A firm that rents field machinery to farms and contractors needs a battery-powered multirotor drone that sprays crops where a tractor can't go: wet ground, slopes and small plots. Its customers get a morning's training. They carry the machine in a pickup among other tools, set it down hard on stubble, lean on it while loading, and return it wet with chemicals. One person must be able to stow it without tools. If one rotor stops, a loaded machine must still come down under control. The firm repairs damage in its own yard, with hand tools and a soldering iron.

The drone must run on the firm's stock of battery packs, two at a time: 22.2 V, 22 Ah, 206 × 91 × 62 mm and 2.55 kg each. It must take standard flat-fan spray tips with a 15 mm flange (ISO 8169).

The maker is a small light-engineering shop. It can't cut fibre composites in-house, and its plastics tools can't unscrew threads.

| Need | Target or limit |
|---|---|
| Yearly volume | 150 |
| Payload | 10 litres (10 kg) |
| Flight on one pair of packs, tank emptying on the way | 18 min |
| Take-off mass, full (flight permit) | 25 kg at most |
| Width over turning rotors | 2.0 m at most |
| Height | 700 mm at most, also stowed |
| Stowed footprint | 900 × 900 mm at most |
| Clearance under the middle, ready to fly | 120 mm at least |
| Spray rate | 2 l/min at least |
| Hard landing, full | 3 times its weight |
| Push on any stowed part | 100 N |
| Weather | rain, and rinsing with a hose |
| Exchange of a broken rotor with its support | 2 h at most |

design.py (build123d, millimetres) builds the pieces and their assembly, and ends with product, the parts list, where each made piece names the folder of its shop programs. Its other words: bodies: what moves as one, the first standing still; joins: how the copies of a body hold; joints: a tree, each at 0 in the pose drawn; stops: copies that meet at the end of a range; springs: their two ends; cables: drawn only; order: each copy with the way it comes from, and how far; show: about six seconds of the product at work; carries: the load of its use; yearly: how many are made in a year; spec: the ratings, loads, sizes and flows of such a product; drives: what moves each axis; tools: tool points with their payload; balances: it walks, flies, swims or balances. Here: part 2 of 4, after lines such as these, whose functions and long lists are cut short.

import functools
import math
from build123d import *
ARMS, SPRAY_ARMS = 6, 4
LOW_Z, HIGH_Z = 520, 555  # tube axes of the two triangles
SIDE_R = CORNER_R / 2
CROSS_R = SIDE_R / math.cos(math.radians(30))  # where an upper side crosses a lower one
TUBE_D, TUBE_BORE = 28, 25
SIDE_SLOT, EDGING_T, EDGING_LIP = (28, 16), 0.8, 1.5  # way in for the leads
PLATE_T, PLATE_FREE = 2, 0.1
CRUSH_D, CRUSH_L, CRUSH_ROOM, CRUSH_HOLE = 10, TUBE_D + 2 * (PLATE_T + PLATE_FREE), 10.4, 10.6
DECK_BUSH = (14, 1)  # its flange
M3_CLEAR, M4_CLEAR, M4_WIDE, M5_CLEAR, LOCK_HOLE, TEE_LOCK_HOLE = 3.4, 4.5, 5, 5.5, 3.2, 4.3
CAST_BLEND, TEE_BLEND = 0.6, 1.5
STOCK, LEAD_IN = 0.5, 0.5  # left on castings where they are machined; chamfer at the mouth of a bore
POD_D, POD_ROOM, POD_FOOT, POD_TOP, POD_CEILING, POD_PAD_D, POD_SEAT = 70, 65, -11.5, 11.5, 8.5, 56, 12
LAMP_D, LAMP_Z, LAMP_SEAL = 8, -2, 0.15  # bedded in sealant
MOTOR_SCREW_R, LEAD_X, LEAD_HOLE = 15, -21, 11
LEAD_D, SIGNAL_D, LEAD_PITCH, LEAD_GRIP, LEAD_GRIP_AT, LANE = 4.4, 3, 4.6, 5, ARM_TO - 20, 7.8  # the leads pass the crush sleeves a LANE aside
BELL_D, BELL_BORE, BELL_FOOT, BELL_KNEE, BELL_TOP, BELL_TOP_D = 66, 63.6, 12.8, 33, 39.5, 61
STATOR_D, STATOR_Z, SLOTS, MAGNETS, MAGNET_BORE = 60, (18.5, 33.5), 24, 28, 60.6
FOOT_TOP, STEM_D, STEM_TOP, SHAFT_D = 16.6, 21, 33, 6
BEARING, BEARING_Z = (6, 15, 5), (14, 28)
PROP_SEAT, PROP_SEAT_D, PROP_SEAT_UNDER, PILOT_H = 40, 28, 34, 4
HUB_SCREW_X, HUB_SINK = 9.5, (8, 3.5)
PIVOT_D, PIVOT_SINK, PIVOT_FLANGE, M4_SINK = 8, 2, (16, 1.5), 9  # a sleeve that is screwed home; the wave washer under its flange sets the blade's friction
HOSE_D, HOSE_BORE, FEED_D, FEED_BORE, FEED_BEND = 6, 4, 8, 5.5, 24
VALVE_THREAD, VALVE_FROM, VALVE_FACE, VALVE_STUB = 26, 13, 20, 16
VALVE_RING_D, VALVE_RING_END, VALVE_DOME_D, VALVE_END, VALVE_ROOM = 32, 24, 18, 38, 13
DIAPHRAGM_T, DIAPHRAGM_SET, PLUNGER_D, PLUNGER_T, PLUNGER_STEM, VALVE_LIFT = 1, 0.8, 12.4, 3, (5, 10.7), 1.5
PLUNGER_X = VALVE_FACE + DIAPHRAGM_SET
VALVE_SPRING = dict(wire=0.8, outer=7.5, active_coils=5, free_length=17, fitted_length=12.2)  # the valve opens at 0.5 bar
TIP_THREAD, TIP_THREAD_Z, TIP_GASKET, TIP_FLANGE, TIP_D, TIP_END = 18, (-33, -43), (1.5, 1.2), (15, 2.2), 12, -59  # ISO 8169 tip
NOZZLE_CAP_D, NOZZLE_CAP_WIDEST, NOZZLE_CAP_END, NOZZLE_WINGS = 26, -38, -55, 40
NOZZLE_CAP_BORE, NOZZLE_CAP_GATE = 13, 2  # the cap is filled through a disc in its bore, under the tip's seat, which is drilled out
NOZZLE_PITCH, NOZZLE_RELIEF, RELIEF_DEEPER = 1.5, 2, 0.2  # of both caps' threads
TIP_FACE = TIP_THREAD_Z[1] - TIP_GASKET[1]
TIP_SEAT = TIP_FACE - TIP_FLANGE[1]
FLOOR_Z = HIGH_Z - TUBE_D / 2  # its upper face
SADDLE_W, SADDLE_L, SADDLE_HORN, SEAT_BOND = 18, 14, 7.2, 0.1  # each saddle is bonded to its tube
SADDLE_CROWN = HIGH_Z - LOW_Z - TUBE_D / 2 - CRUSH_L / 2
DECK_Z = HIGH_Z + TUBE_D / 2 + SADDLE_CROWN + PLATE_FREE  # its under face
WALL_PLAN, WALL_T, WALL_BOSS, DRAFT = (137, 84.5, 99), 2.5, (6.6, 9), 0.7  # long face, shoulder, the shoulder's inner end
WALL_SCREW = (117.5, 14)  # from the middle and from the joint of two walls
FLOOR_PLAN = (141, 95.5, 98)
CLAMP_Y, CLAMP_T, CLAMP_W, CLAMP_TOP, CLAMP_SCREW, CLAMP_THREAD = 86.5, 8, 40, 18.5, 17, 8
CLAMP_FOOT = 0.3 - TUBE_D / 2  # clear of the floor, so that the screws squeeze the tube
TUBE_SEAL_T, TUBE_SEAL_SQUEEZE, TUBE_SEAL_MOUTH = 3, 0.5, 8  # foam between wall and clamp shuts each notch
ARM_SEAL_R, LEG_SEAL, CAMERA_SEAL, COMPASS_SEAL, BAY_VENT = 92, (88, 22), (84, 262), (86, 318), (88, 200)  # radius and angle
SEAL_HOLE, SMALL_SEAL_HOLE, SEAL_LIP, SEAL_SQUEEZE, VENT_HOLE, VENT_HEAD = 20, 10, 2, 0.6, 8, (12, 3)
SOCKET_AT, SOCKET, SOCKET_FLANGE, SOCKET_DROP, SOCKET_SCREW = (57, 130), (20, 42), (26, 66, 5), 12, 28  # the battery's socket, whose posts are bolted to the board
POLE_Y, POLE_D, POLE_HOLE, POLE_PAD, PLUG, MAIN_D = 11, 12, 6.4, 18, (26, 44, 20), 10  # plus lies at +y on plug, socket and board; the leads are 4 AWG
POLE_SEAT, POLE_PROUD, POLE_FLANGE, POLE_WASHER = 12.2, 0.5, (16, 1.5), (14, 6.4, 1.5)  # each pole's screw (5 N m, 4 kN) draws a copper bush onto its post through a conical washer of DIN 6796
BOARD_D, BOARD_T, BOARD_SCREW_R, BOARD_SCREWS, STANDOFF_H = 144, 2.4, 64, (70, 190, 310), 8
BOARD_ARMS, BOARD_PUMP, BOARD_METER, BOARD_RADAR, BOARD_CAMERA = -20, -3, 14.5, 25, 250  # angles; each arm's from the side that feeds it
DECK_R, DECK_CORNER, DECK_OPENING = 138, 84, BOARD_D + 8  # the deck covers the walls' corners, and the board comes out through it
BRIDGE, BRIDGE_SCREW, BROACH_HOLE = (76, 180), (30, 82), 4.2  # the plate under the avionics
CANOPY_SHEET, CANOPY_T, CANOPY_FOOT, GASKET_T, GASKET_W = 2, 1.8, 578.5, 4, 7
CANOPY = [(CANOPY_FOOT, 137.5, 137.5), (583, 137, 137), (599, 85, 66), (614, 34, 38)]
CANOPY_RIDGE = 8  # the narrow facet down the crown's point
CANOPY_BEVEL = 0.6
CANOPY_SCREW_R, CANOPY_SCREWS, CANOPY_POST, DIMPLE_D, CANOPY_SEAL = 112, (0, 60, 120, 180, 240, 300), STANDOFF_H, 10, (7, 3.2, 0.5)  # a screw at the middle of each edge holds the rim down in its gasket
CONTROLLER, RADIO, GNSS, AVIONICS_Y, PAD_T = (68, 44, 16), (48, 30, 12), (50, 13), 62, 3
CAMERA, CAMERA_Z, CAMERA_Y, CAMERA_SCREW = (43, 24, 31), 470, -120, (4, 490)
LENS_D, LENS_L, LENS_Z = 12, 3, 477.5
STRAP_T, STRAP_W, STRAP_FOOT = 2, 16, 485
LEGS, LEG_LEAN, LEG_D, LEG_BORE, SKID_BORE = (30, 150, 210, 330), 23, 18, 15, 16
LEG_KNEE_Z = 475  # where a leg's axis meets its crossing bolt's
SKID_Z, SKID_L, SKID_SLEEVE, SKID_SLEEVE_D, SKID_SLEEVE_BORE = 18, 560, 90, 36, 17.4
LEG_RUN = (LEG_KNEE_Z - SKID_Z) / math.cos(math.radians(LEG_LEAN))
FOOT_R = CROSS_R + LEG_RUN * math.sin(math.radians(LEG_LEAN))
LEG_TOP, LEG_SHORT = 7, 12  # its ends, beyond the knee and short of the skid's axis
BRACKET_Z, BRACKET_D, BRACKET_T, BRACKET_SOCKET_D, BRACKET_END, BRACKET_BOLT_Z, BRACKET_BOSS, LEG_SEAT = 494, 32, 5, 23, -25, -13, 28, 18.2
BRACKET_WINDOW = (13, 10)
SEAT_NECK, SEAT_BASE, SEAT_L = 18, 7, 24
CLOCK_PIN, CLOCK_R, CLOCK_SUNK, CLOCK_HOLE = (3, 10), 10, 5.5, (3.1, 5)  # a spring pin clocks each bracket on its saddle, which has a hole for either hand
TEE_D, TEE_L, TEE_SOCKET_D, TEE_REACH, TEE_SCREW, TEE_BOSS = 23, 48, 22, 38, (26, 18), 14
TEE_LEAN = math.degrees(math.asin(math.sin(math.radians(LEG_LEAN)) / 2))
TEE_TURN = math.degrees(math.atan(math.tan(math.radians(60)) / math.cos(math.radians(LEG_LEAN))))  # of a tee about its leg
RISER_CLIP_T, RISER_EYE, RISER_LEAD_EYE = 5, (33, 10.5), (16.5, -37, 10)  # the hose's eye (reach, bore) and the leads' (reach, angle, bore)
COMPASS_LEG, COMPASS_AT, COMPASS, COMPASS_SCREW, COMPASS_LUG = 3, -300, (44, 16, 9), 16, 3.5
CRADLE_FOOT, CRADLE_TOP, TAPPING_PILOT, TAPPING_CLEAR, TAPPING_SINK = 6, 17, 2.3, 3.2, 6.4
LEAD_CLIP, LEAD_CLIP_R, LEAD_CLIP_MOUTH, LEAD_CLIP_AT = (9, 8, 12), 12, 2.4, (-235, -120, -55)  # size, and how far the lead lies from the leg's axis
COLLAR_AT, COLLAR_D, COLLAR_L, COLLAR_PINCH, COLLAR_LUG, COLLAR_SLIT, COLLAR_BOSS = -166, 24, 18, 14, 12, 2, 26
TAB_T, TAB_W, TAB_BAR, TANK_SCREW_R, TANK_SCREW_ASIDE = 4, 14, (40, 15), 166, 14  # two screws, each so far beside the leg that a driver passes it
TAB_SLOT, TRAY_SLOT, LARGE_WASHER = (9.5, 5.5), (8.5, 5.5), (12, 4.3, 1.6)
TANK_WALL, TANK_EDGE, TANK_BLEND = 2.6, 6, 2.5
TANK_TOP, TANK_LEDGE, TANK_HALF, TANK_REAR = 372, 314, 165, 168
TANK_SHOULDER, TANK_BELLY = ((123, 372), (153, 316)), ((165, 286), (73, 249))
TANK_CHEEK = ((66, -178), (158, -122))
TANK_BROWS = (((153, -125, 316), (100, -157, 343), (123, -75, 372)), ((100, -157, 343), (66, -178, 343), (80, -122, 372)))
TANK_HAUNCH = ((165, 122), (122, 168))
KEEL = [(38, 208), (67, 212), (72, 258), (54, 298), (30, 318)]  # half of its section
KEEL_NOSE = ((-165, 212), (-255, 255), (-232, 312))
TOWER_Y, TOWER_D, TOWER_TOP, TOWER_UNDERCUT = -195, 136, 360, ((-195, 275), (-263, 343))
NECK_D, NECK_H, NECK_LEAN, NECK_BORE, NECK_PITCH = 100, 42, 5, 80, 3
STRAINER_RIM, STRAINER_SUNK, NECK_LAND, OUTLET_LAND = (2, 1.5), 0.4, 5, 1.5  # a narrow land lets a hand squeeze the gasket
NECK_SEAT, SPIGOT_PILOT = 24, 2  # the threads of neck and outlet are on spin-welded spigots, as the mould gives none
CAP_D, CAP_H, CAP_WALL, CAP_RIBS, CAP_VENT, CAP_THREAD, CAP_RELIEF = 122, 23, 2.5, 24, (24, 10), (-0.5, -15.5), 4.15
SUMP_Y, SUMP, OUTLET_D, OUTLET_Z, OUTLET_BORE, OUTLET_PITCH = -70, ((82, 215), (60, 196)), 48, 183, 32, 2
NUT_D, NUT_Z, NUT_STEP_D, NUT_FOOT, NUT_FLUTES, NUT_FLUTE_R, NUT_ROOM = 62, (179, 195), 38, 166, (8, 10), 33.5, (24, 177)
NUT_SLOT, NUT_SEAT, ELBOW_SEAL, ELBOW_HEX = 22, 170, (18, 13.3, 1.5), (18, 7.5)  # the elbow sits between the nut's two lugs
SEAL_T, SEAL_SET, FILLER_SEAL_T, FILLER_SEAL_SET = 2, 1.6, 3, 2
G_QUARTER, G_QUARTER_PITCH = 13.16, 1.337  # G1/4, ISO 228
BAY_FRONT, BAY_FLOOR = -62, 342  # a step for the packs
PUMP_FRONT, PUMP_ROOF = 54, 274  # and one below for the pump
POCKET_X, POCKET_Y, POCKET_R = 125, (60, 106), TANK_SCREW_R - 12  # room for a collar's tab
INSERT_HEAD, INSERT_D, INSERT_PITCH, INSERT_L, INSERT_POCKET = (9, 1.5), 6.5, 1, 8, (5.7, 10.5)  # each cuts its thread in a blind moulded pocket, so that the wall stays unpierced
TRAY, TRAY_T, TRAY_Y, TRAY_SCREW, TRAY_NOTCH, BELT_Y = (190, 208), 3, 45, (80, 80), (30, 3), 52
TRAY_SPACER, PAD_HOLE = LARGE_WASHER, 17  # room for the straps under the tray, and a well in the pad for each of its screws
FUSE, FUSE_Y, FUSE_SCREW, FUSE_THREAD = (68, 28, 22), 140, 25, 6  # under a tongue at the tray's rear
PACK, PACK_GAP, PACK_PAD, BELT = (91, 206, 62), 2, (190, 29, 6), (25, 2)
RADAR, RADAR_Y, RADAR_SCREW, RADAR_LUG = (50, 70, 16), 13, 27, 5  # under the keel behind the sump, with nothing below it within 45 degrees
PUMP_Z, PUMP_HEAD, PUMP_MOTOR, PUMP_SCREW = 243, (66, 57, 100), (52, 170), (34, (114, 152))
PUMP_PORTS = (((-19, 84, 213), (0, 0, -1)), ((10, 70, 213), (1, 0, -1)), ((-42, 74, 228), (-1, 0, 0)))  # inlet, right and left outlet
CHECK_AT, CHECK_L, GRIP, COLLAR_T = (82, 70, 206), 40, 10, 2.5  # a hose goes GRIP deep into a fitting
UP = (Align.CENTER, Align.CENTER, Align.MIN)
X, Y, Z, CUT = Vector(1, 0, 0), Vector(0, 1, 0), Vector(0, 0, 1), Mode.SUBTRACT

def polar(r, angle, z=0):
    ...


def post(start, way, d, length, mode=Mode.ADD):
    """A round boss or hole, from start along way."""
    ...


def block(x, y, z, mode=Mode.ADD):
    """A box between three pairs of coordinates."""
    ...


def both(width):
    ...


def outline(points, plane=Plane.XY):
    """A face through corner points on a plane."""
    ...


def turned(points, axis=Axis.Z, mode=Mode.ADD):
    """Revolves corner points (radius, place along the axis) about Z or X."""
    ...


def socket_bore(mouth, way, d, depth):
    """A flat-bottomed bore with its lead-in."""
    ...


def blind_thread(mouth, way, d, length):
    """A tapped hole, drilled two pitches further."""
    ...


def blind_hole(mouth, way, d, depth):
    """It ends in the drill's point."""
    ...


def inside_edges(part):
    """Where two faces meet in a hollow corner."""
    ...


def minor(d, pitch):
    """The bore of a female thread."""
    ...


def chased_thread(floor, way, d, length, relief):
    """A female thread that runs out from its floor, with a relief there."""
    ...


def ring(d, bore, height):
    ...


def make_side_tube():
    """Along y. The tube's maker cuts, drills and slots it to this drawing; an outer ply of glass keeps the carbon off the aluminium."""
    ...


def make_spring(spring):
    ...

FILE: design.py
def valve_cap_moulding():
    """Along z, which is the valve's axis. It clamps the diaphragm's rim and seats the spring."""
    r, dome, bore = VALVE_RING_D / 2 - 0.6, VALVE_DOME_D / 2, minor(VALVE_THREAD, NOZZLE_PITCH) / 2
    with BuildPart() as cap:
        turned([(bore, VALVE_FROM), (r, VALVE_FROM), (r - 0.2, VALVE_RING_END - 1), (r - 1.2, VALVE_RING_END), (dome, VALVE_RING_END + 0.6), (dome - 0.3, VALVE_END - 1), (dome - 1.3, VALVE_END),
                (0, VALVE_END), (0, VALVE_END - 2), (VALVE_ROOM / 2 - 0.15, VALVE_END - 2), (VALVE_ROOM / 2, PLUNGER_X + 1.4), (10, PLUNGER_X + 1), (10.2, PLUNGER_X), (bore - 0.1, PLUNGER_X)])
        with Locations((0, 0, VALVE_FROM)):
            with PolarLocations(r - 0.4, 12):
                Cone(1.2, 1, 9, align=UP)  # grip
        post((0, 0, VALVE_END - 2), Z, 1.5, 2, CUT)  # vent
    return cap.part


def make_valve_cap():
    with BuildPart() as cap:
        add(valve_cap_moulding())
        chased_thread(Z * PLUNGER_X, -Z, VALVE_THREAD, PLUNGER_X - VALVE_FROM, NOZZLE_RELIEF)
    return cap.part


def plunger_profile():
    r, stem = PLUNGER_D / 2, PLUNGER_STEM[0] / 2
    return [(0, 0), (r - 0.6, 0), (r, 0.6), (r, PLUNGER_T), (stem, PLUNGER_T), (stem, PLUNGER_T + PLUNGER_STEM[1] - 0.5), (stem - 0.5, PLUNGER_T + PLUNGER_STEM[1]), (0, PLUNGER_T + PLUNGER_STEM[1])]


def make_valve_plunger():
    with BuildPart() as plunger:
        turned(plunger_profile())
    return plunger.part


def make_valve_spring():
    return make_spring(VALVE_SPRING)


def make_diaphragm():
    """Pressure bulges it off its seat against plunger and spring; it is drawn flat and at rest"""
    with BuildPart() as diaphragm:
        Cylinder(VALVE_THREAD / 2 - 0.4, DIAPHRAGM_T, align=UP)
    return diaphragm.part


def make_tip_gasket():
    return ring(TIP_THREAD - 0.6, 10.6, TIP_GASKET[0])


def nozzle_cap_moulding():
    r, top, tip, bore = NOZZLE_CAP_D / 2, TIP_THREAD_Z[0], NOZZLE_CAP_BORE / 2, minor(TIP_THREAD, NOZZLE_PITCH) / 2
    with BuildPart() as cap:
        turned([(bore, top), (r - 0.8, top), (r - 0.2, top - 1), (r, NOZZLE_CAP_WIDEST), (r - 1, TIP_SEAT - 1), (9.6, TIP_SEAT - 5), (8.6, NOZZLE_CAP_END), (tip + 0.1, NOZZLE_CAP_END),
                (tip, TIP_SEAT - NOZZLE_CAP_GATE), (tip, TIP_SEAT), (TIP_FLANGE[0] / 2 + 0.3, TIP_SEAT), (bore - 0.12, TIP_FACE)])
        for side in (1, -1):
            wing = lambda z, inner, outer, t: outline([(-t, side * inner), (t, side * inner), (t, side * outer), (-t, side * outer)], Plane.XY.offset(z))
            loft([wing(NOZZLE_CAP_END + 2, 8, NOZZLE_WINGS / 2 - 0.5, 1.2), wing(NOZZLE_CAP_WIDEST, 11, NOZZLE_WINGS / 2, 1.5), wing(top - 0.5, 11, r + 1, 1.3)], ruled=True)
    return cap.part


def make_nozzle_cap():
    with BuildPart() as cap:
        add(nozzle_cap_moulding())
        chased_thread(Z * TIP_FACE, Z, TIP_THREAD, TIP_THREAD_Z[0] - TIP_FACE, NOZZLE_RELIEF)
    return cap.part


# ---- Body

def body_plan(face, shoulder, inner, radius):
    """Three long faces over the upper tubes, and a shoulder square to the tube at each end."""
    third = [(inner, -shoulder), (face, -shoulder), (face, shoulder), (inner, shoulder)]
    with BuildSketch() as plan:
        Polygon(*[tuple(Vector(p).rotate(Axis.Z, 120 * k))[:2] for k in range(3) for p in third], align=None)
        fillet(plan.vertices(), radius)
    return plan.sketch


def hexagon(side, slant, z=0):
    """Pointed to the front, with its two side edges and its four slanted edges so far from the middle."""
    front = slant / math.cos(math.radians(30))
    y = front - side * math.tan(math.radians(30))
    return outline([(0, -front), (side, -y), (side, y), (0, front), (-side, y), (-side, -y)], Plane.XY.offset(z))


CROSSINGS = [polar(CROSS_R, 30 + 60 * k) for k in range(6)]
CLAMP_SCREWS = [Vector(SIDE_R + a * CLAMP_SCREW, b * (CLAMP_Y + CLAMP_T / 2)).rotate(Axis.Z, 120 * k) for k in range(3) for b in (1, -1) for a in (1, -1)]
WALL_SCREWS = [Vector(WALL_SCREW[0], -side * WALL_SCREW[1]).rotate(Axis.Z, 120 * k + 60 * side) for k in range(3) for side in (1, -1)]
BOARD_POSTS = [polar(BOARD_SCREW_R, angle) for angle in BOARD_SCREWS] + [Vector(0, 0)]
CANOPY_POSTS = [polar(CANOPY_SCREW_R, angle) for angle in CANOPY_SCREWS]
SOCKET_SCREWS, POLES = ([Vector(SOCKET_AT[0], side * y).rotate(Axis.Z, SOCKET_AT[1]) for side in (1, -1)] for y in (SOCKET_SCREW, POLE_Y))
ARM_SEALS = [(ARM_SEAL_R, BOARD_ARMS + 60 * (k - 1)) for k in range(0, ARMS, 2)]
FLOOR_SCREWS = CLAMP_SCREWS + WALL_SCREWS + BOARD_POSTS + SOCKET_SCREWS
TRAY_SCREWS, BRIDGE_SCREWS = ([Vector(a * x, b * y) for a in (1, -1) for b in (1, -1)] for x, y in (TRAY_SCREW, BRIDGE_SCREW))
FUSE_SCREWS = [Vector(side * FUSE_SCREW, FUSE_Y) for side in (1, -1)]


def make_floor():
    with BuildPart() as floor:
        with BuildSketch():
            add(body_plan(*FLOOR_PLAN, 3))
            with Locations(*CROSSINGS):
                Circle(CRUSH_HOLE / 2, mode=CUT)
            with Locations(*FLOOR_SCREWS):
                Circle(M3_CLEAR / 2, mode=CUT)
            for d, places in ((SEAL_HOLE, [*ARM_SEALS, LEG_SEAL]), (SMALL_SEAL_HOLE, [CAMERA_SEAL, COMPASS_SEAL]), (VENT_HOLE, [BAY_VENT])):
                with Locations(*[polar(*at) for at in places]):
                    Circle(d / 2, mode=CUT)
            with Locations(polar(*SOCKET_AT)):
                RectangleRounded(SOCKET[0] + 0.4, SOCKET[1] + 0.4, 5, rotation=SOCKET_AT[1], mode=CUT)
        extrude(amount=PLATE_T)
    return floor.part


def make_deck():
    with BuildPart() as deck:
        with BuildSketch() as plan:
            Polygon(*[tuple(Vector(DECK_R, side * DECK_CORNER).rotate(Axis.Z, 120 * k))[:2] for k in range(3) for side in (-1, 1)], align=None)
            fillet(plan.vertices(), 4)
            with Locations(*CROSSINGS):
                Circle(CRUSH_HOLE / 2, mode=CUT)
            with Locations(*CANOPY_POSTS):
                Circle(M3_CLEAR / 2, mode=CUT)
            with Locations(*BRIDGE_SCREWS):
                Circle(BROACH_HOLE / 2, mode=CUT)
            Circle(DECK_OPENING / 2, mode=CUT)
        extrude(amount=PLATE_T)
    return deck.part


def bush_profile(d, bore, length, flange):
    """A flanged bush; z = 0 is the flange's underside."""
    return [(bore / 2, -length), (d / 2 - 0.3, -length), (d / 2, 0.3 - length), (d / 2, 0), (flange[0] / 2, 0), (flange[0] / 2, flange[1]), (bore / 2, flange[1])]


DECK_BUSH_SIZES, POLE_BUSH_SIZES = (CRUSH_D, M5_CLEAR, PLATE_T + PLATE_FREE, DECK_BUSH), (POLE_D, POLE_HOLE, BOARD_T + POLE_PROUD, POLE_FLANGE)


def make_deck_bush():
    """It takes the crossing bolt's force through the deck to the saddle."""
    with BuildPart() as bush:
        turned(bush_profile(*DECK_BUSH_SIZES))
    return bush.part


def make_pole_bush():
    """Soldered into the board, it stands on the socket's post, so that the screw clamps no laminate."""
    with BuildPart() as bush:
        turned(bush_profile(*POLE_BUSH_SIZES))
    return bush.part


def make_avionics_plate():
    """It bridges the deck's opening, and lifts off with controller and receivers."""
    with BuildPart() as plate:
        with BuildSketch():
            RectangleRounded(*BRIDGE, 8)
            with Locations(*BRIDGE_SCREWS):
                Circle(M3_CLEAR / 2, mode=CUT)
        extrude(amount=PLATE_T)
    return plate.part


def wall_notches():
    """Where the tube passes both shoulders. All their sides lean 3 degrees, for the mould."""
    r, z, lean = TUBE_D / 2 + 0.3, HIGH_Z - FLOOR_Z, math.tan(math.radians(3))
    inner, outer, top = WALL_PLAN[1] - WALL_T - 1, WALL_PLAN[1] + 1, z + r + 1
    with BuildPart() as notches:
        with BuildSketch(Plane.XZ):
            with Locations((SIDE_R, z)):
                Circle(r)
            Polygon((SIDE_R - r - z * lean, 0), (SIDE_R + r + z * lean, 0), (SIDE_R + r, z), (SIDE_R - r, z), align=None)
        extrude(amount=-2 * outer)
        extrude(outline([(inner - top * lean, 0), (outer + top * lean, 0), (outer, top), (inner, top)], Plane.YZ), 2 * SIDE_R, both=True, mode=Mode.INTERSECT)
        mirror(about=Plane.XZ)
    return notches.part


def make_wall():
    """A third of the body's side wall. It drops over its tube, and is bedded in sealant on floor and deck and against its neighbours."""
    height, slope = DECK_Z - FLOOR_Z, math.tan(math.radians(DRAFT))
    with BuildPart() as wall:
        plan = body_plan(*WALL_PLAN, 3)
        extrude(plan, height, taper=DRAFT)
        inside = body_plan(WALL_PLAN[0] - WALL_T, WALL_PLAN[1] - WALL_T, WALL_PLAN[2] - 0.27 * WALL_T, 1.5)
        extrude(inside, height, taper=-DRAFT, mode=CUT)
        for side in (1, -1):
            split(bisect_by=Plane(X * 0.1, z_dir=polar(1, side * -30, -slope)))
        for at in WALL_SCREWS[:2]:
            with Locations(at):
                Cone(WALL_BOSS[0] / 2, WALL_BOSS[0] / 2 - 0.2, WALL_BOSS[1], align=UP)
            post(at, Z, TAPPING_PILOT, WALL_BOSS[1], CUT)
        add(wall_notches(), mode=CUT)
    return wall.part


def tube_clamp_face():
    """Flat in x and y, round the tube's axis."""
    with BuildSketch() as face:
        with Locations((0, (CLAMP_TOP + CLAMP_FOOT) / 2)):
            Rectangle(CLAMP_W, CLAMP_TOP - CLAMP_FOOT)
        fillet(face.vertices().group_by(Axis.Y)[-1], CLAMP_TOP)
        with Locations((0, -TUBE_D / 2)):
            SlotCenterToCenter(TUBE_D, TUBE_D, 90, mode=CUT)
    return face.sketch


def make_tube_clamp():
    with BuildPart() as clamp:
        extrude(tube_clamp_face(), CLAMP_T)
        for side in (1, -1):
            blind_thread((side * CLAMP_SCREW, CLAMP_FOOT, CLAMP_T / 2), Y, 3, CLAMP_THREAD)
    return clamp.part


def make_tube_seal():
    """It is opened and put over the tube, and presses on tube and floor."""
    foot = -TUBE_D / 2 - TUBE_SEAL_SQUEEZE
    with BuildPart() as seal:
        with BuildSketch() as face:
            with Locations((0, (CLAMP_TOP + foot) / 2)):
                Rectangle(CLAMP_W, CLAMP_TOP - foot)
            fillet(face.vertices().group_by(Axis.Y)[-1], CLAMP_TOP)
            Circle(TUBE_D / 2 - TUBE_SEAL_SQUEEZE, mode=CUT)
            with Locations((0, foot)):
                Rectangle(TUBE_SEAL_MOUTH, TUBE_D / 2, mode=CUT)
        extrude(amount=TUBE_SEAL_T)
    return seal.part


def saddle_section(points):
    """Across y: corner points below the tube's axis, less the tube with its bond line and a groove on whose floor the crush sleeve stands."""
    with BuildSketch(Plane.XZ) as section:
        Polygon(*points, *[(-x, z) for x, z in points[::-1]], align=None)
        Circle(TUBE_D / 2 + SEAT_BOND, mode=CUT)
        Rectangle(CRUSH_ROOM, CRUSH_L, mode=CUT)
    return section.sketch


SADDLE_SECTION = [(SADDLE_W / 2, z - TUBE_D / 2 - SADDLE_CROWN) for z in (0, SADDLE_HORN)]
SEAT_FOOT = BRACKET_Z - LOW_Z
SEAT_SECTION = [(BRACKET_D / 2, SEAT_FOOT), (BRACKET_D / 2, SEAT_FOOT + SEAT_BASE), (SEAT_NECK / 2, SEAT_FOOT + SEAT_BASE + 1), (SEAT_NECK / 2, -11.5)]
CLOCK_HOLES = [polar(CLOCK_R, angle, SEAT_FOOT) for angle in (150, 210)]


def make_saddle():
    with BuildPart() as saddle:
        extrude(saddle_section(SADDLE_SECTION), SADDLE_L / 2, both=True)
        post((0, 0, 0), -Z, M5_CLEAR, TUBE_D, CUT)
    return saddle.part


def make_leg_saddle():
    with BuildPart() as saddle:
        extrude(saddle_section(SEAT_SECTION), SEAT_L / 2, both=True)
        post((0, 0, 0), -Z, M5_CLEAR, TUBE_D, CUT)
        for at in CLOCK_HOLES:
            blind_hole(at, Z, *CLOCK_HOLE)
    return saddle.part


def faceted(planes, inset, radius):
    """All that lies behind the planes (point, outward normal), so far inside them, with rounded edges."""
    with BuildPart() as solid:
        Box(1600, 1600, 1600)
        for point, normal in planes:
            split(bisect_by=Plane(Vector(point) - Vector(normal).normalized() * max(inset, radius), z_dir=normal), keep=Keep.BOTTOM)
        if radius:
            offset(amount=radius - inset, kind=Kind.ARC)
    return solid.part


def canopy_form(inset, foot):
    """The roof as a solid from the height foot, so far under its skin: a rim, a ring of flat facets, a steeper crown, and a sunk seat for each screw."""
    rings = []
    for low, high in zip(CANOPY, CANOPY[1:]):
        slant = lambda angle, k: (polar(low[k], angle, low[0]), polar(high[0] - low[0], angle, low[k] - high[k]))
        rings.append([slant(angle, 1) for angle in (0, 180)] + [slant(angle, 2) for angle in (60, 120, 240, 300)])
    rim, roof, crown = rings
    low, high = ((level[2] - CANOPY_RIDGE / 4) / math.cos(math.radians(30)) for level in CANOPY[2:])
    crown += [((0, side * low, CANOPY[2][0]), (0, side * (CANOPY[3][0] - CANOPY[2][0]), low - high)) for side in (1, -1)]
    seat = DECK_Z + PLATE_T + CANOPY_POST + CANOPY_SHEET * (1 - inset / CANOPY_T)
    with BuildPart() as form:
        with BuildSketch(Plane.XY.offset(foot)) as plan:
            add(hexagon(*[CANOPY[0][1] - inset + (CANOPY_FOOT - foot) * math.tan(math.radians(5))] * 2))
            fillet(plan.vertices(), 12 - inset)
        extrude(amount=CANOPY[2][0] + 2 - foot, taper=5)
        for point, normal in roof + [((0, 0, CANOPY[2][0]), Z)]:
            split(bisect_by=Plane(Vector(point) - Vector(normal).normalized() * inset, z_dir=normal), keep=Keep.BOTTOM)
        add(faceted(crown + [((0, 0, CANOPY[3][0]), Z), ((0, 0, CANOPY[2][0] - 2 * inset - 0.5), -Z)], inset, 0))
        for at in CANOPY_POSTS:
            with Locations(at + Z * seat):
                Cone(DIMPLE_D / 2 + inset / 2, DIMPLE_D / 2 + inset / 2 + 12, 12, align=UP, mode=CUT)
    return form.part


def make_canopy():
    with BuildPart() as canopy:
        add(canopy_form(0, CANOPY_FOOT))
        for angle in range(0, 360, 60):
            split(bisect_by=Plane(polar(CANOPY[1][1] - CANOPY_BEVEL, angle, CANOPY[1][0]), z_dir=polar(1, angle, 1)), keep=Keep.BOTTOM)
        add(canopy_form(CANOPY_T, CANOPY_FOOT - 1), mode=CUT)
        for at in CANOPY_POSTS:
            post(at + Z * DECK_Z, Z, M3_CLEAR, 20, CUT)
    return canopy.part


def make_canopy_gasket():
    """Very soft closed-cell EPDM (ASTM D1056 2A0, 14 kPa at most), into which the canopy's rim sinks."""
    with BuildPart() as gasket:
        with BuildSketch() as plan:
            add(hexagon(DECK_R, DECK_R))
            fillet(plan.vertices(), 10)
            offset(amount=-GASKET_W, mode=CUT)
        extrude(amount=GASKET_T)
    return gasket.part


def make_damping_pad():
    with BuildPart() as pad:
        with BuildSketch():
            RectangleRounded(CONTROLLER[0] - 4, CONTROLLER[1] - 4, 4)
        extrude(amount=PAD_T)
    return pad.part


def make_power_board():
    with BuildPart() as board:
        with BuildSketch():
            Circle(BOARD_D / 2)
            with Locations(*BOARD_POSTS):
                Circle(1.6, mode=CUT)
            with Locations(*POLES):
                Circle(POLE_SEAT / 2, mode=CUT)
        extrude(amount=BOARD_T)
    return board.part


STRAP_TOP = LOW_Z - TUBE_D / 2 - SADDLE_CROWN
STRAP_REACH, STRAP_BEND = 8, 2  # beyond the bolt; inside radius
CAMERA_SCREWS = [Vector(side * CAMERA_SCREW[0], CAMERA_Y, CAMERA_SCREW[1]) for side in (1, -1)]


def make_camera_strap():
    with BuildPart() as strap:
        with BuildSketch(Plane.YZ) as section:
            front, under, inside = -CROSS_R - STRAP_REACH, STRAP_TOP - STRAP_T, CAMERA_Y - STRAP_T
            Polygon((front, STRAP_TOP), (front, under), (inside, under), (inside, STRAP_FOOT), (CAMERA_Y, STRAP_FOOT), (CAMERA_Y, STRAP_TOP), align=None)
            fillet(section.vertices().sort_by_distance((inside, under, 0))[0], STRAP_BEND)
            fillet(section.vertices().sort_by_distance((CAMERA_Y, STRAP_TOP, 0))[0], STRAP_BEND + STRAP_T)
        extrude(amount=STRAP_W / 2, both=True)
        post((0, -CROSS_R, STRAP_TOP), -Z, M5_CLEAR, STRAP_T, CUT)
        for at in CAMERA_SCREWS:
            post(at, -Y, M3_CLEAR, STRAP_T, CUT)
    return strap.part


# ---- Landing gear: z runs up the leg from its knee, x outward

PLUMB = Vector(math.sin(math.radians(LEG_LEAN)), 0, math.cos(math.radians(LEG_LEAN)))  # upward, as a leg sees it
LEVEL = Y.cross(PLUMB)


def on_leg(r, z):
    """A point at a radius and height of the whole craft, as a leg sees it."""
    return LEVEL * (r - CROSS_R) + PLUMB * (z - LEG_KNEE_Z)


def side_view(points):
    return outline([(p.X, p.Z) for p in points], Plane.XZ)


CLOCK_AT = on_leg(CROSS_R - CLOCK_R, BRACKET_Z)


def bracket_casting():
    with BuildPart() as bracket:
        post((0, 0, BRACKET_END), Z, BRACKET_SOCKET_D, 60)
        extrude(side_view([on_leg(CROSS_R, BRACKET_Z - 1), on_leg(CROSS_R + 15, BRACKET_Z - 1), Vector(15, 0, BRACKET_END + 2), Vector(0, 0, BRACKET_END + 2)]), 2.5, both=True)
        post((0, -BRACKET_BOSS / 2, BRACKET_BOLT_Z), Y, 9, BRACKET_BOSS)
        split(bisect_by=Plane(on_leg(CROSS_R, BRACKET_Z - 1), z_dir=PLUMB), keep=Keep.BOTTOM)
        post(on_leg(CROSS_R - 3, BRACKET_Z), -PLUMB, BRACKET_D + 3, BRACKET_T)
        fillet(inside_edges(bracket.part), CAST_BLEND)
        post((0, 0, LEG_TOP), -Z, LEG_SEAT - 2 * STOCK, 40, CUT)
        with BuildSketch(Plane.XZ):
            SlotOverall(*BRACKET_WINDOW, 90)  # the leg and its adhesive are seen through it
        extrude(amount=BRACKET_SOCKET_D, both=True, mode=CUT)
    return bracket.part


def make_leg_bracket():
    with BuildPart() as bracket:
        add(bracket_casting())
        socket_bore((0, 0, BRACKET_END), Z, LEG_SEAT, LEG_TOP - BRACKET_END)
        post(on_leg(CROSS_R, BRACKET_Z), -PLUMB, 5, BRACKET_Z - LEG_KNEE_Z, CUT)  # M5
        post((0, -15, BRACKET_BOLT_Z), Y, M4_CLEAR, 30, CUT)
        blind_hole(CLOCK_AT, -PLUMB, CLOCK_PIN[0], CLOCK_SUNK)
    return bracket.part


def make_leg():
    with BuildPart() as leg:
        post((0, 0, LEG_TOP), -Z, LEG_D, LEG_TOP + LEG_RUN - LEG_SHORT)
        post((0, 0, LEG_TOP), -Z, LEG_BORE, LEG_TOP + LEG_RUN - LEG_SHORT, CUT)
        post((0, -10, BRACKET_BOLT_Z), Y, M4_CLEAR, 20, CUT)
        post((0, -10, COLLAR_AT), Y, LOCK_HOLE, 20, CUT)
        for side in (1, -1):  # for the tee's screw, on a left leg or a right one
            post(polar(LEG_D / 4, side * TEE_TURN, TEE_SCREW[0] - LEG_RUN), polar(1, side * TEE_TURN), TEE_LOCK_HOLE, LEG_D / 2, CUT)
    return leg.part


def make_riser_clip():
    """Rubber, stretched over a rear leg: it steadies a riser hose under its branch, and holds the leads behind the leg."""
    eyes = [(Vector(RISER_EYE[0], 0), RISER_EYE[1]), (polar(*RISER_LEAD_EYE[:2]), RISER_LEAD_EYE[2])]
    with BuildPart() as clip:
        with BuildSketch() as face:
            Circle(LEG_D / 2 + 3)
            for at, bore in eyes:
                SlotCenterPoint(at / 2, at, bore + 5)
            fillet([v for v in face.vertices() if LEG_D / 2 + 2 < Vector(v).length < 25 and min((Vector(v) - at).length - bore / 2 for at, bore in eyes) > 2.6], 2)
            Circle(LEG_D / 2 - 0.3, mode=CUT)
            for at, bore in eyes:
                with Locations(at):
                    Circle(bore / 2, mode=CUT)
        extrude(amount=RISER_CLIP_T)
    return clip.part


def make_compass_cradle():
    """It is bonded to the leg, which runs along x; z points to the rear."""
    with BuildPart() as cradle:
        with BuildSketch(Plane.XY.offset(CRADLE_FOOT)):
            RectangleRounded(*COMPASS[:2], 2)
            with GridLocations(2 * COMPASS_SCREW, 0, 2, 1):
                Circle(TAPPING_PILOT / 2, mode=CUT)
        extrude(amount=CRADLE_TOP - CRADLE_FOOT)
        post(X * -COMPASS[0], X, LEG_D + 2 * SEAT_BOND, 2 * COMPASS[0], CUT)
    return cradle.part


def make_lead_clip():
    """It is bonded to the leg, which runs along z, and the lead is pressed into it from +x."""
    with BuildPart() as clip:
        with BuildSketch():
            with Locations(X * (CRADLE_FOOT + LEAD_CLIP[0] / 2)):
                RectangleRounded(*LEAD_CLIP[:2], 1)
            Circle(LEG_D / 2 + SEAT_BOND, mode=CUT)
            with Locations(X * LEAD_CLIP_R):
                Circle(SIGNAL_D / 2 + 0.1, mode=CUT)
                Rectangle(LEAD_CLIP[0], LEAD_CLIP_MOUTH, align=(Align.MIN, Align.CENTER), mode=CUT)
        extrude(amount=LEAD_CLIP[2] / 2, both=True)
    return clip.part


TAB_Z = TANK_LEDGE + INSERT_HEAD[1]
TAB_SCREWS = [on_leg(TANK_SCREW_R, TAB_Z) + Y * side * TANK_SCREW_ASIDE for side in (1, -1)]

def collar_casting():
    """A slit collar with a level tab, from which the tank hangs."""
    with BuildPart() as collar:
        post((0, 0, COLLAR_AT - COLLAR_L / 2), Z, COLLAR_D, COLLAR_L)
        tip, root = TANK_SCREW_R, 203
        extrude(side_view([on_leg(tip, TAB_Z), on_leg(root, TAB_Z), on_leg(root - 4, TAB_Z + 13), on_leg(root - 14, TAB_Z + 10), on_leg(TANK_SCREW_R + TAB_BAR[1] / 2 + 1.5, TAB_Z + TAB_T),
                           on_leg(tip, TAB_Z + TAB_T)]), TAB_W / 2, both=True)
        with BuildSketch(Plane(on_leg(tip, TAB_Z), x_dir=Y, z_dir=PLUMB)):
            RectangleRounded(*TAB_BAR, 5)
        extrude(amount=TAB_T)
        with BuildSketch(Plane.XZ):
            with Locations((COLLAR_PINCH - 2, COLLAR_AT)):
                RectangleRounded(COLLAR_LUG, COLLAR_LUG, 3)
        extrude(amount=COLLAR_LUG / 2, both=True)
        post((0, -COLLAR_BOSS / 2, COLLAR_AT), Y, 7, COLLAR_BOSS)
        fillet([e for e in inside_edges(collar.part) if e.center().X > 0 or (e.center().X > -COLLAR_D and (abs(e.center().Y) > TAB_W / 2 - 1 or e.center().Z < COLLAR_AT))], CAST_BLEND)
        post((0, 0, COLLAR_AT - 30), Z, LEG_SEAT - 2 * STOCK, 60, CUT)
        block((0, 20), both(COLLAR_SLIT), (COLLAR_AT - 20, COLLAR_AT + 20), CUT)
    return collar.part


def make_tank_collar():
    with BuildPart() as collar:
        add(collar_casting())
        post((0, 0, COLLAR_AT), Z, LEG_SEAT, COLLAR_L, CUT)
        socket_bore((0, 0, COLLAR_AT - COLLAR_L / 2), Z, LEG_SEAT, COLLAR_L)
        post((0, -15, COLLAR_AT), Y, 3, 30, CUT)  # M3
        post((COLLAR_PINCH, 0, COLLAR_AT), Y, 3, 7, CUT)  # M3
        post((COLLAR_PINCH, 0, COLLAR_AT), -Y, M3_CLEAR, 7, CUT)
        with BuildSketch(*[Plane(at, x_dir=LEVEL, z_dir=PLUMB) for at in TAB_SCREWS]):
            SlotOverall(*TAB_SLOT)
        extrude(amount=TAB_T, mode=CUT)
    return collar.part


TEE_ALONG = X.rotate(Axis.Y, TEE_LEAN)  # the skid, as a tee sees it


def tee_casting():
    """The leg runs up z from the skid's axis, and the skid crosses it at the leg's lean, outward along x."""
    along = TEE_ALONG
    with BuildPart() as tee:
        post(along * (-TEE_L / 2), along, TEE_D, TEE_L)
        post((0, 0, 0), Z, TEE_SOCKET_D, TEE_REACH)
        post((0, 0, TEE_SCREW[0]), X, 8, TEE_BOSS)
        post(along * TEE_SCREW[1], along.cross(Y), 8, TEE_BOSS)
        fillet(inside_edges(tee.part), TEE_BLEND)
        post(along * -TEE_L, along, LEG_SEAT - 2 * STOCK, 2 * TEE_L, CUT)
        post((0, 0, LEG_SHORT), Z, LEG_SEAT - 2 * STOCK, TEE_REACH, CUT)
    return tee.part


def make_skid_tee():
    along = TEE_ALONG
    with BuildPart() as tee:
        add(tee_casting())
        for side in (1, -1):
            socket_bore(along * side * TEE_L / 2, along * -side, LEG_SEAT, TEE_L)
        socket_bore((0, 0, TEE_REACH), -Z, LEG_SEAT, TEE_REACH - LEG_SHORT)
        post((0, 0, TEE_SCREW[0]), X, 4, 15, CUT)  # M4
        post(along * TEE_SCREW[1], along.cross(Y), 4, 15, CUT)  # M4
    return tee.part


SKID_HOLES = [SKID_L / 2 + side * (FOOT_R / 2 + TEE_SCREW[1]) for side in (1, -1)]


def make_skid():
    with BuildPart() as skid:
        add(ring(LEG_D, SKID_BORE, SKID_L))
        for z in SKID_HOLES:
            post((0, 0, z), X, TEE_LOCK_HOLE, LEG_D, CUT)
    return skid.part


def make_skid_sleeve():
    return ring(SKID_SLEEVE_D, SKID_SLEEVE_BORE, SKID_SLEEVE)


# ---- Tank

NECK = Plane((0, TOWER_Y, TOWER_TOP), x_dir=X, z_dir=Z.rotate(Axis.X, NECK_LEAN))
TANK_MOUTHS = [(NECK.from_local_coords((0, 0, NECK_SEAT)), -NECK.z_dir, NECK_BORE + 2 * SPIGOT_PILOT), (Vector(0, SUMP_Y, SUMP[1][1]), Z, OUTLET_BORE + 2 * SPIGOT_PILOT)]
TANK_SCREWS = [Vector(TANK_SCREW_R, side * TANK_SCREW_ASIDE, TANK_LEDGE).rotate(Axis.Z, angle) for angle in LEGS for side in (1, -1)]
TRAY_INSERTS = [at + Vector(0, TRAY_Y, BAY_FLOOR) for at in TRAY_SCREWS]
PUMP_INSERTS = [Vector(side * PUMP_SCREW[0], y, PUMP_ROOF) for side in (1, -1) for y in PUMP_SCREW[1]]
RADAR_INSERTS = [Vector(0, RADAR_Y + side * RADAR_SCREW, KEEL[0][1]) for side in (1, -1)]
INSERTS = [Pos(at) for at in TANK_SCREWS + TRAY_INSERTS] + [Pos(at) * Rot(180, 0, 0) for at in PUMP_INSERTS + RADAR_INSERTS]


def facet(points, inside):
    """The plane through three points, facing away from a point inside."""
    a, b, c = map(Vector, points)
    normal = (b - a).cross(c - a)
    return a, normal * math.copysign(1, normal.dot(a - Vector(inside)))


def pair(points, inside):
    return [facet([(side * x, y, z) for x, y, z in points], inside) for side in (1, -1)]


def along_x(a, b):
    return (0, *a), (0, *b), (1, *a)


def along_y(a, b):
    return (a[0], 0, a[1]), (b[0], 0, b[1]), (a[0], 1, a[1])


def along_z(a, b):
    return (*a, 0), (*b, 0), (*a, 1)


def rounded_box(x, y, z, grow, radius):
    with BuildPart() as box:
        block(*[(min(span) - grow, max(span) + grow) for span in (x, y, z)])
        fillet(box.edges(), radius + grow)
    return box.part


def tab_pocket(angle, grow):
    """A notch in the shoulder, toward the leg at that angle."""
    out = polar(1, angle)
    x, y = X * math.copysign(1, out.X), Y * math.copysign(1, out.Y)
    return faceted([(out * POCKET_R, -out), (x * POCKET_X, -x), (x * 220, x), (y * POCKET_Y[0], -y), (y * POCKET_Y[1], y), (Z * TANK_LEDGE, -Z), (Z * 420, Z)], -grow, 4)


def insert_pocket(grow):
    """Below z = 0; grown by the wall, the boss that forms round it."""
    d, depth = INSERT_POCKET
    with BuildPart() as pocket:
        post((0, 0, 0), -Z, d + 2 * grow, depth + grow)
        fillet(pocket.edges().sort_by(Axis.Z)[0], 1 + grow)
    return pocket.part


@functools.cache
def tank_form(inset):
    """The tank as a solid, so far inside its skin: shoulders, belly, keel, filler tower and sump."""
    mid, low, ledge = (0, 0, 300), (0, -100, 260), TANK_LEDGE + 1
    cheeks = pair(along_z(*TANK_CHEEK), mid) + [((0, TOWER_Y, 0), -Y)]
    back = pair(along_z(*TANK_HAUNCH), mid) + [((0, TANK_REAR, 0), Y)]
    belly = cheeks + back + pair(along_y(*TANK_BELLY), mid) + [((TANK_HALF, 0, 0), X), ((-TANK_HALF, 0, 0), -X), ((0, 0, ledge), Z), ((0, 0, KEEL[2][1] - 18), -Z)]
    shoulders = cheeks + [(Vector(at) + Z * (ledge - 20), normal.normalized() + Z * 0.5) for at, normal in back]
    shoulders += pair(along_y(*TANK_SHOULDER), mid) + pair(TANK_BROWS[0], mid) + pair(TANK_BROWS[1], mid) + [((0, 0, TANK_TOP), Z), ((0, 0, ledge - 14), -Z)]
    keel = [plane for a, b in zip(KEEL, KEEL[1:]) for plane in pair(along_y(a, b), low)] + [facet(along_x(a, b), low) for a, b in zip(KEEL_NOSE, KEEL_NOSE[1:])]
    keel += [((0, PUMP_FRONT + 20, 0), Y), ((0, 0, KEEL[0][1]), -Z), ((0, 0, KEEL[-1][1]), Z)]
    with BuildPart() as prow:
        post((0, TOWER_Y, KEEL[2][1] + inset), Z, TOWER_D - 2 * inset, TOWER_TOP - KEEL[2][1] - 2 * inset)
        point, normal = facet(along_x(*TOWER_UNDERCUT), mid)
        split(bisect_by=Plane(point - normal.normalized() * inset, z_dir=normal), keep=Keep.BOTTOM)
        fillet([e for e in prow.edges() if e.geom_type != GeomType.LINE and e.bounding_box().max.Z > 300], TANK_EDGE - inset)
        add(faceted(keel, inset, TANK_EDGE))
        fillet(prow.edges(Select.NEW), TANK_BLEND + inset)
    with BuildPart() as neck:
        r, top = NECK_D / 2 + 1.5 - inset, NECK_SEAT - inset
        with BuildSketch(Plane.XZ) as section:
            Polygon((0, -15), (r + 7.5, -15), (r + 7.5, -3 - 0.4 * inset), (r, 4.5 - 0.4 * inset), (r, top), (0, top), align=None)
            fillet(section.vertices().group_by(Axis.Y)[-1].sort_by(Axis.X)[-1], 3.5 - inset)
        revolve(axis=Axis.Z)
    with BuildPart() as sump:
        (wide, top), (narrow, foot) = SUMP
        with BuildSketch(Plane.XZ) as section:
            Polygon((0, top + 5), (wide / 2 - inset, top + 5), (wide / 2 - inset, top + inset / 4), (narrow / 2 - inset * 0.6, foot + inset), (0, foot + inset), align=None)
            fillet(section.vertices().sort_by_distance((narrow / 2, foot, 0))[0], TANK_EDGE - inset)
        revolve(axis=Axis.Z)
    with BuildPart() as tank:
        add([faceted(belly, inset, TANK_EDGE), faceted(shoulders, inset, TANK_EDGE), prow.part, NECK * neck.part, Pos(0, SUMP_Y) * sump.part])
        add([tab_pocket(angle, inset) for angle in LEGS], mode=CUT)
        add(rounded_box(both(400), (BAY_FRONT, 220), (BAY_FLOOR, 420), inset, 4), mode=CUT)
        add(rounded_box(both(400), (PUMP_FRONT, 220), (150, PUMP_ROOF), inset, 4), mode=CUT)
        add([at * insert_pocket(inset) for at in INSERTS], mode=CUT)
    return tank.part


def make_tank():
    with BuildPart() as tank:
        add(tank_form(0))
        add(tank_form(TANK_WALL), mode=CUT)
        for at, way, d in TANK_MOUTHS:
            post(at - way, way, d, TANK_WALL + 2, CUT)
    return tank.part


def spigot_profile(d, pitch, bore, length, land):
    """z = 0 is the face that is welded to the tank; the pilot below it enters the wall, the thread above it runs out in a relief, and a step in the mouth takes a strainer's rim."""
    r, root, pilot, mouth, step = d / 2, d / 2 - 0.7 * pitch, bore / 2 + SPIGOT_PILOT, bore / 2 + STRAINER_RIM[0], length - STRAINER_RIM[1] - STRAINER_SUNK
    return [(mouth, length), (mouth + land, length), (r, length - 0.75 * pitch), (r, 1.5 * pitch), (root, 1.5 * pitch), (root, 0), (pilot, 0), (pilot, -TANK_WALL),
            (bore / 2, -TANK_WALL), (bore / 2, step), (mouth, step)]


NECK_SPIGOT, OUTLET_SPIGOT = (NECK_D, NECK_PITCH, NECK_BORE, NECK_H - NECK_SEAT, NECK_LAND), (OUTLET_D, OUTLET_PITCH, OUTLET_BORE, SUMP[1][1] - OUTLET_Z, OUTLET_LAND)


def make_neck_spigot():
    with BuildPart() as spigot:
        turned(spigot_profile(*NECK_SPIGOT))
    return spigot.part


def make_outlet_spigot():
    with BuildPart() as spigot:
        turned(spigot_profile(*OUTLET_SPIGOT))
    return spigot.part


def filler_cap_moulding():
    """z = 0 is the face that bears on the gasket. An inner skirt carries the thread, an outer one the grip."""
    r, skirt, top, bore = CAP_D / 2 - 1, NECK_D / 2, CAP_WALL + 1, minor(NECK_D, NECK_PITCH) / 2
    foot = top - CAP_H
    with BuildPart() as cap:
        turned([(0, 0), (bore - 0.15, 0), (bore, CAP_THREAD[1]), (skirt + 2.6, CAP_THREAD[1]), (skirt + 3, 0.8), (r - 2.8, 0.8), (r - 2.2, foot), (r, foot), (r - 0.5, top - 1.5), (r - 2, top),
                (CAP_VENT[0] / 2 + 1, top), (CAP_VENT[0] / 2, top - 1), (0, top - 1)])
        with Locations((0, 0, foot)):
            with PolarLocations(r - 0.5, CAP_RIBS):
                Cone(1.5, 1.1, CAP_H - 3, align=UP)
        post((0, 0, -1), Z, CAP_VENT[1], 5, CUT)
    return cap.part


def make_filler_cap():
    with BuildPart() as cap:
        add(filler_cap_moulding())
        chased_thread(Z * CAP_THREAD[0], -Z, NECK_D, CAP_THREAD[0] - CAP_THREAD[1], CAP_RELIEF)
    return cap.part


def make_filler_gasket():
    """It is squeezed into the relief behind the cap's thread, and stays there."""
    return ring(NECK_D + 1, NECK_BORE, FILLER_SEAL_T)


def make_outlet_gasket():
    return ring(OUTLET_D, OUTLET_BORE, SEAL_T)


def outlet_nut_profile():
    r, step, seat, bore = NUT_D / 2, NUT_STEP_D / 2, OUTLET_Z - SEAL_SET, OUTLET_D / 2
    return [(G_QUARTER / 2, NUT_FOOT), (step - 1, NUT_FOOT), (step, NUT_FOOT + 1), (step, NUT_Z[0] - 1), (r - 4, NUT_Z[0] - 1), (r, NUT_Z[0] + 3), (r, NUT_Z[1] - 0.5), (r - 0.5, NUT_Z[1]),
            (bore, NUT_Z[1]), (bore, seat + 3), (bore + RELIEF_DEEPER, seat + 3), (bore + RELIEF_DEEPER, seat), (NUT_ROOM[0] / 2, seat), (NUT_ROOM[0] / 2, NUT_ROOM[1]), (G_QUARTER / 2, NUT_ROOM[1])]


def make_outlet_nut():
    with BuildPart() as nut:
        turned(outlet_nut_profile())
        with Locations((0, 0, NUT_Z[0] - 1)):
            with PolarLocations(NUT_FLUTE_R, NUT_FLUTES[0]):
                Cylinder(NUT_FLUTES[1] / 2, 20, align=UP, mode=CUT)
        block(both(NUT_SLOT), both(NUT_D), (NUT_FOOT, NUT_SEAT), CUT)
    return nut.part


def make_battery_pad():
    """It keeps the packs from sliding, and off the tray's screws."""
    with BuildPart() as pad:
        with BuildSketch():
            RectangleRounded(*PACK_PAD[:2], 5)
            with GridLocations(2 * TRAY_SCREW[0], 0, 2, 1):
                Circle(PAD_HOLE / 2, mode=CUT)
        extrude(amount=PACK_PAD[2])
    return pad.part


def make_tray():
    with BuildPart() as tray:
        with BuildSketch() as plan:
            Rectangle(*TRAY)
            with Locations((0, FUSE_Y / 2)):
                Rectangle(FUSE[0] + 8, FUSE_Y + FUSE[1] + 8)
            with GridLocations(TRAY[0], 2 * BELT_Y, 2, 2):
                Rectangle(2 * TRAY_NOTCH[1], TRAY_NOTCH[0], mode=CUT)
            fillet([v for v in plan.vertices() if abs(v.Y) > TRAY[1] / 2 - 1], 8)
            fillet([v for v in plan.vertices() if abs(abs(v.X) - TRAY[0] / 2 + TRAY_NOTCH[1]) < 0.1], 2.2)
            with GridLocations(PACK[0], 62, 2, 3):
                RectangleRounded(50, 36, 8, mode=CUT)
            for at in TRAY_SCREWS:
                with Locations(at):
                    SlotOverall(*TRAY_SLOT, math.degrees(math.atan2(at.Y, at.X)), mode=CUT)
        extrude(amount=TRAY_T)
        with Locations(*[at + Z * TRAY_T for at in FUSE_SCREWS]):
            CounterSinkHole(M4_CLEAR / 2, M4_SINK / 2, TRAY_T, 90)
    return tray.part


# ---- Bought units and standard parts

def make_motor_foot():
    with BuildPart() as foot:
        turned([(BEARING[1] / 2, POD_SEAT), (POD_PAD_D / 2, POD_SEAT), (POD_PAD_D / 2, POD_SEAT + 2), (MOTOR_SCREW_R + 4, FOOT_TOP), (STEM_D / 2, FOOT_TOP), (STEM_D / 2, STEM_TOP),
                (BEARING[1] / 2, STEM_TOP), (BEARING[1] / 2, BEARING_Z[1]), (6.5, BEARING_Z[1]), (6.5, BEARING_Z[0] + BEARING[2]), (BEARING[1] / 2, BEARING_Z[0] + BEARING[2])])
        for k in range(4):
            post(polar(MOTOR_SCREW_R, 45 + 90 * k, POD_SEAT), Z, 4, 6, CUT)
        post((LEAD_X, 0, POD_SEAT), Z, LEAD_HOLE, 6, CUT)
    return foot.part


def make_motor_windings():
    with BuildPart() as stator:
        with BuildSketch(Plane.XY.offset(STATOR_Z[0])):
            Circle(STATOR_D / 2)
            Circle(STEM_D / 2, mode=CUT)
            with PolarLocations(STATOR_D / 2 - 5.5, SLOTS):
                Rectangle(13, 1.2, mode=CUT)
        extrude(amount=STATOR_Z[1] - STATOR_Z[0])
        with BuildSketch(Plane.XY.offset(STATOR_Z[0] - 1.5)):
            with PolarLocations(STATOR_D / 2 - 6.2, SLOTS, 180 / SLOTS):
                Rectangle(9, 3.4)  # coil heads
        extrude(amount=STATOR_Z[1] - STATOR_Z[0] + 3)
    return stator.part


def make_motor_bearing():
    return ring(BEARING[1], BEARING[0], BEARING[2])


def make_motor_bell():
    """With its shaft, and the clip that holds the shaft in the lower bearing."""
    r, shaft = BELL_D / 2, SHAFT_D / 2 - 0.01
    with BuildPart() as bell:
        turned([(0, POD_SEAT + 0.5), (4.2, POD_SEAT + 0.5), (4.2, BEARING_Z[0] - 0.1), (shaft, BEARING_Z[0] - 0.1), (shaft, STEM_TOP + 0.02), (4.2, STEM_TOP + 0.02), (4.2, PROP_SEAT_UNDER),
                (PROP_SEAT_D / 2, PROP_SEAT_UNDER), (PROP_SEAT_D / 2 + 2, BELL_TOP - 2), (BELL_TOP_D / 2 - 1, BELL_TOP - 2), (BELL_BORE / 2, STATOR_Z[1]), (BELL_BORE / 2, BELL_FOOT), (r, BELL_FOOT),
                (r, BELL_KNEE), (BELL_TOP_D / 2, BELL_TOP), (PROP_SEAT_D / 2, BELL_TOP), (PROP_SEAT_D / 2, PROP_SEAT), (shaft, PROP_SEAT), (shaft, PROP_SEAT + PILOT_H - 0.5),
                (shaft - 0.5, PROP_SEAT + PILOT_H), (0, PROP_SEAT + PILOT_H)])
        for side in (1, -1):
            post((side * HUB_SCREW_X, 0, PROP_SEAT), -Z, 4, 6, CUT)
        with BuildSketch(Plane.XY.offset(BELL_TOP - 3)):
            with PolarLocations(22.5, 6, 30):
                SlotOverall(15, 6, 90)  # cooling air
        extrude(amount=4, mode=CUT)
        with Locations((0, 0, BELL_FOOT + 2)):
            with PolarLocations(r + 0.6, 12, 15):
                Box(2, 3, 23, align=UP, mode=CUT)  # flutes
    return bell.part


def make_motor_magnets():
    with BuildPart() as magnets:
        with BuildSketch(Plane.XY.offset(STATOR_Z[0])):
            Circle(BELL_BORE / 2)
            Circle(MAGNET_BORE / 2, mode=CUT)
            with PolarLocations(MAGNET_BORE / 2, MAGNETS):
                Rectangle(2, 1.2, mode=CUT)
        extrude(amount=STATOR_Z[1] - STATOR_Z[0])
    return magnets.part


def case(size, radius, edge):
    """A unit in a rounded case that stands on z = 0."""
    with BuildPart() as unit:
        with BuildSketch():
            RectangleRounded(size[0], size[1], radius)
        extrude(amount=size[2])
        chamfer(unit.edges().group_by(Axis.Z)[-1], edge)
    return unit.part


def make_lamp():
    with BuildPart() as lamp:
        turned([(0, -11), (LAMP_D / 2 - 0.05, -11), (LAMP_D / 2 - 0.05, 0), (LAMP_D / 2 + 1, 0), (LAMP_D / 2 + 0.4, 1), (0, 1)])
    return lamp.part


def make_camera():
    """It looks forward over the filler cap."""
    with BuildPart() as camera:
        with BuildSketch(Plane.XZ.offset(-CAMERA_Y)):
            with Locations((0, CAMERA_Z + CAMERA[2] / 2)):
                RectangleRounded(CAMERA[0], CAMERA[2], 5)
        extrude(amount=-CAMERA[1])
        post((0, CAMERA_Y, LENS_Z), -Y, LENS_D, LENS_L)
        post((0, CAMERA_Y - LENS_L, LENS_Z), Y, LENS_D - 3, 1, CUT)
        for at in CAMERA_SCREWS:
            post(at, Y, 3, 6, CUT)
    return camera.part


def make_radar():
    """Its back lies on z = 0, and it looks along z."""
    with BuildPart() as radar:
        add(case(RADAR, 6, 2))
        with Locations(*[(0, side * RADAR_SCREW, RADAR[2]) for side in (1, -1)]):
            CounterBoreHole(M4_WIDE / 2, M4_SINK / 2, RADAR[2] - RADAR_LUG, RADAR[2])
    return radar.part


def make_compass():
    """Its back lies on z = 0, and its lead leaves along x."""
    with BuildPart() as compass:
        add(case(COMPASS, 2, 1))
        with Locations(*[(side * COMPASS_SCREW, 0, COMPASS[2]) for side in (1, -1)]):
            CounterBoreHole(TAPPING_CLEAR / 2, TAPPING_SINK / 2, COMPASS[2] - COMPASS_LUG, COMPASS[2])
    return compass.part


def make_fuse_holder():
    """It stands on z = 0, with its cover on."""
    with BuildPart() as holder:
        add(case(FUSE, 4, 2))
        for side in (1, -1):
            post((side * FUSE_SCREW, 0, 0), Z, 4, FUSE_THREAD + 1, CUT)
    return holder.part


def make_slot_edging():
    """A U strip round the slot of a side tube."""
    with BuildPart() as edging:
        with BuildSketch(Plane.YZ):
            SlotOverall(*[size + 2 * EDGING_LIP for size in SIDE_SLOT])
            SlotOverall(*[size - 2 * EDGING_T for size in SIDE_SLOT], mode=CUT)
        extrude(amount=-TUBE_D)
        post((0, -TUBE_D, 0), Y, TUBE_D + 2 * EDGING_T, 2 * TUBE_D, Mode.INTERSECT)
        post((0, -TUBE_D, 0), Y, TUBE_BORE - 2 * EDGING_T, 2 * TUBE_D, CUT)
        add(make_side_tube(), mode=CUT)
    return edging.part


def make_broaching_nut():
    """The plate's underside lies on z = 0; the shank's knurl, 4.7 across, cuts into its hole and is drawn plain"""
    with BuildPart() as nut:
        turned([(1.5, -1.5), (2.8, -1.5), (2.8, 0), (BROACH_HOLE / 2 + 0.03, 0), (BROACH_HOLE / 2 + 0.03, 1.5), (1.5, 1.5)])
    return nut.part


def keyed(width, thickness, grow=0):
    """A connector's section in x and y, with two corners cut off so that it goes in one way only."""
    with BuildSketch() as section:
        Rectangle(thickness + 2 * grow, width + 2 * grow)
        chamfer(section.vertices().group_by(Axis.Y)[0], thickness / 4 + 0.6 * grow)
    return section.sketch


def make_battery_socket():
    """Its flange lies on z = 0, on its own gasket."""
    with BuildPart() as socket:
        with BuildSketch():
            RectangleRounded(*SOCKET, 5)
        extrude(amount=-SOCKET_DROP)
        with BuildSketch():
            RectangleRounded(*SOCKET_FLANGE[:2], 10)
            with GridLocations(0, 2 * SOCKET_SCREW, 1, 2):
                Circle(1.5, mode=CUT)
        extrude(amount=SOCKET_FLANGE[2])
        for side in (1, -1):
            post((0, side * POLE_Y, 0), Z, POLE_D, STANDOFF_H - POLE_PROUD)
            post((0, side * POLE_Y, 0), Z, 6, STANDOFF_H, CUT)
        extrude(Pos(0, 0, -SOCKET_DROP) * keyed(SOCKET[1] - 6, SOCKET[0] - 5), SOCKET_DROP - 1, mode=CUT)
    return socket.part


def make_battery_plug():
    """Angled: its leads leave along x."""
    with BuildPart() as plug:
        with BuildSketch(Plane.XY.offset(-SOCKET_DROP)):
            RectangleRounded(*PLUG[:2], 6)
        extrude(amount=-PLUG[2])
        extrude(Pos(0, 0, -SOCKET_DROP) * keyed(SOCKET[1] - 6, SOCKET[0] - 5, 0.03), SOCKET_DROP - 1.5)
    return plug.part


def make_belt():
    """Round both packs, and under the tray."""
    wide, top = PACK[0] + PACK_GAP / 2, TRAY_T + PACK_PAD[2] + PACK[2]
    with BuildPart() as belt:
        with BuildSketch(Plane.XZ):
            with Locations((0, top / 2)):
                RectangleRounded(2 * (wide + BELT[1]), top + 2 * BELT[1], 1.2 * BELT[1])
                Rectangle(2 * wide, top, mode=CUT)
        extrude(amount=BELT[0] / 2, both=True)
    return belt.part


def make_pump():
    """Brushless motor, foot and diaphragm head with one inlet and two outlets."""
    width, front, back = PUMP_HEAD
    foot = PUMP_ROOF - INSERT_HEAD[1]
    with BuildPart() as pump:
        with BuildSketch(Plane.XZ.offset(-front)):
            with Locations((0, PUMP_Z + 1)):
                RectangleRounded(width, 50, 8)
        extrude(amount=front - back)
        post((0, back, PUMP_Z), Y, PUMP_MOTOR[0], PUMP_MOTOR[1] - back)
        with BuildSketch(Plane.XY.offset(foot - 5)):
            with Locations((0, sum(PUMP_SCREW[1]) / 2)):
                RectangleRounded(2 * PUMP_SCREW[0] + 12, PUMP_SCREW[1][1] - PUMP_SCREW[1][0] + 12, 5)
        extrude(amount=5)
        for at in PUMP_INSERTS:
            post(at, -Z, M4_WIDE, 10, CUT)
        for at, way in PUMP_PORTS:
            post(at, -Vector(way), 14, 18)
            post(at, -Vector(way), FEED_D, GRIP, CUT)
            post(at, -Vector(way), FEED_BORE, 18, CUT)
        block(both(54), (front + 5, front + 21), (PUMP_Z - 19, PUMP_Z - 11), CUT)  # the room behind the outlet valves
        post((0, back + 20, PUMP_Z), Y, 31, PUMP_MOTOR[1] - back - 27, CUT)
        post((0, front + 14, PUMP_Z), Y, 18, 20, CUT)
        post((0, front + 6, PUMP_Z), Y, 6.04, PUMP_MOTOR[1] - front - 6, CUT)
    return pump.part


def make_pump_rotor():
    front, back = PUMP_HEAD[1:]
    with BuildPart() as rotor:
        post((0, front + 6.1, PUMP_Z), Y, 6, PUMP_MOTOR[1] - front - 6.6)
        post((0, back + 20.1, PUMP_Z), Y, 30, PUMP_MOTOR[1] - back - 27.2)
        post((0, front + 18, PUMP_Z + 1.2), Y, 14, 12)  # eccentric
    return rotor.part
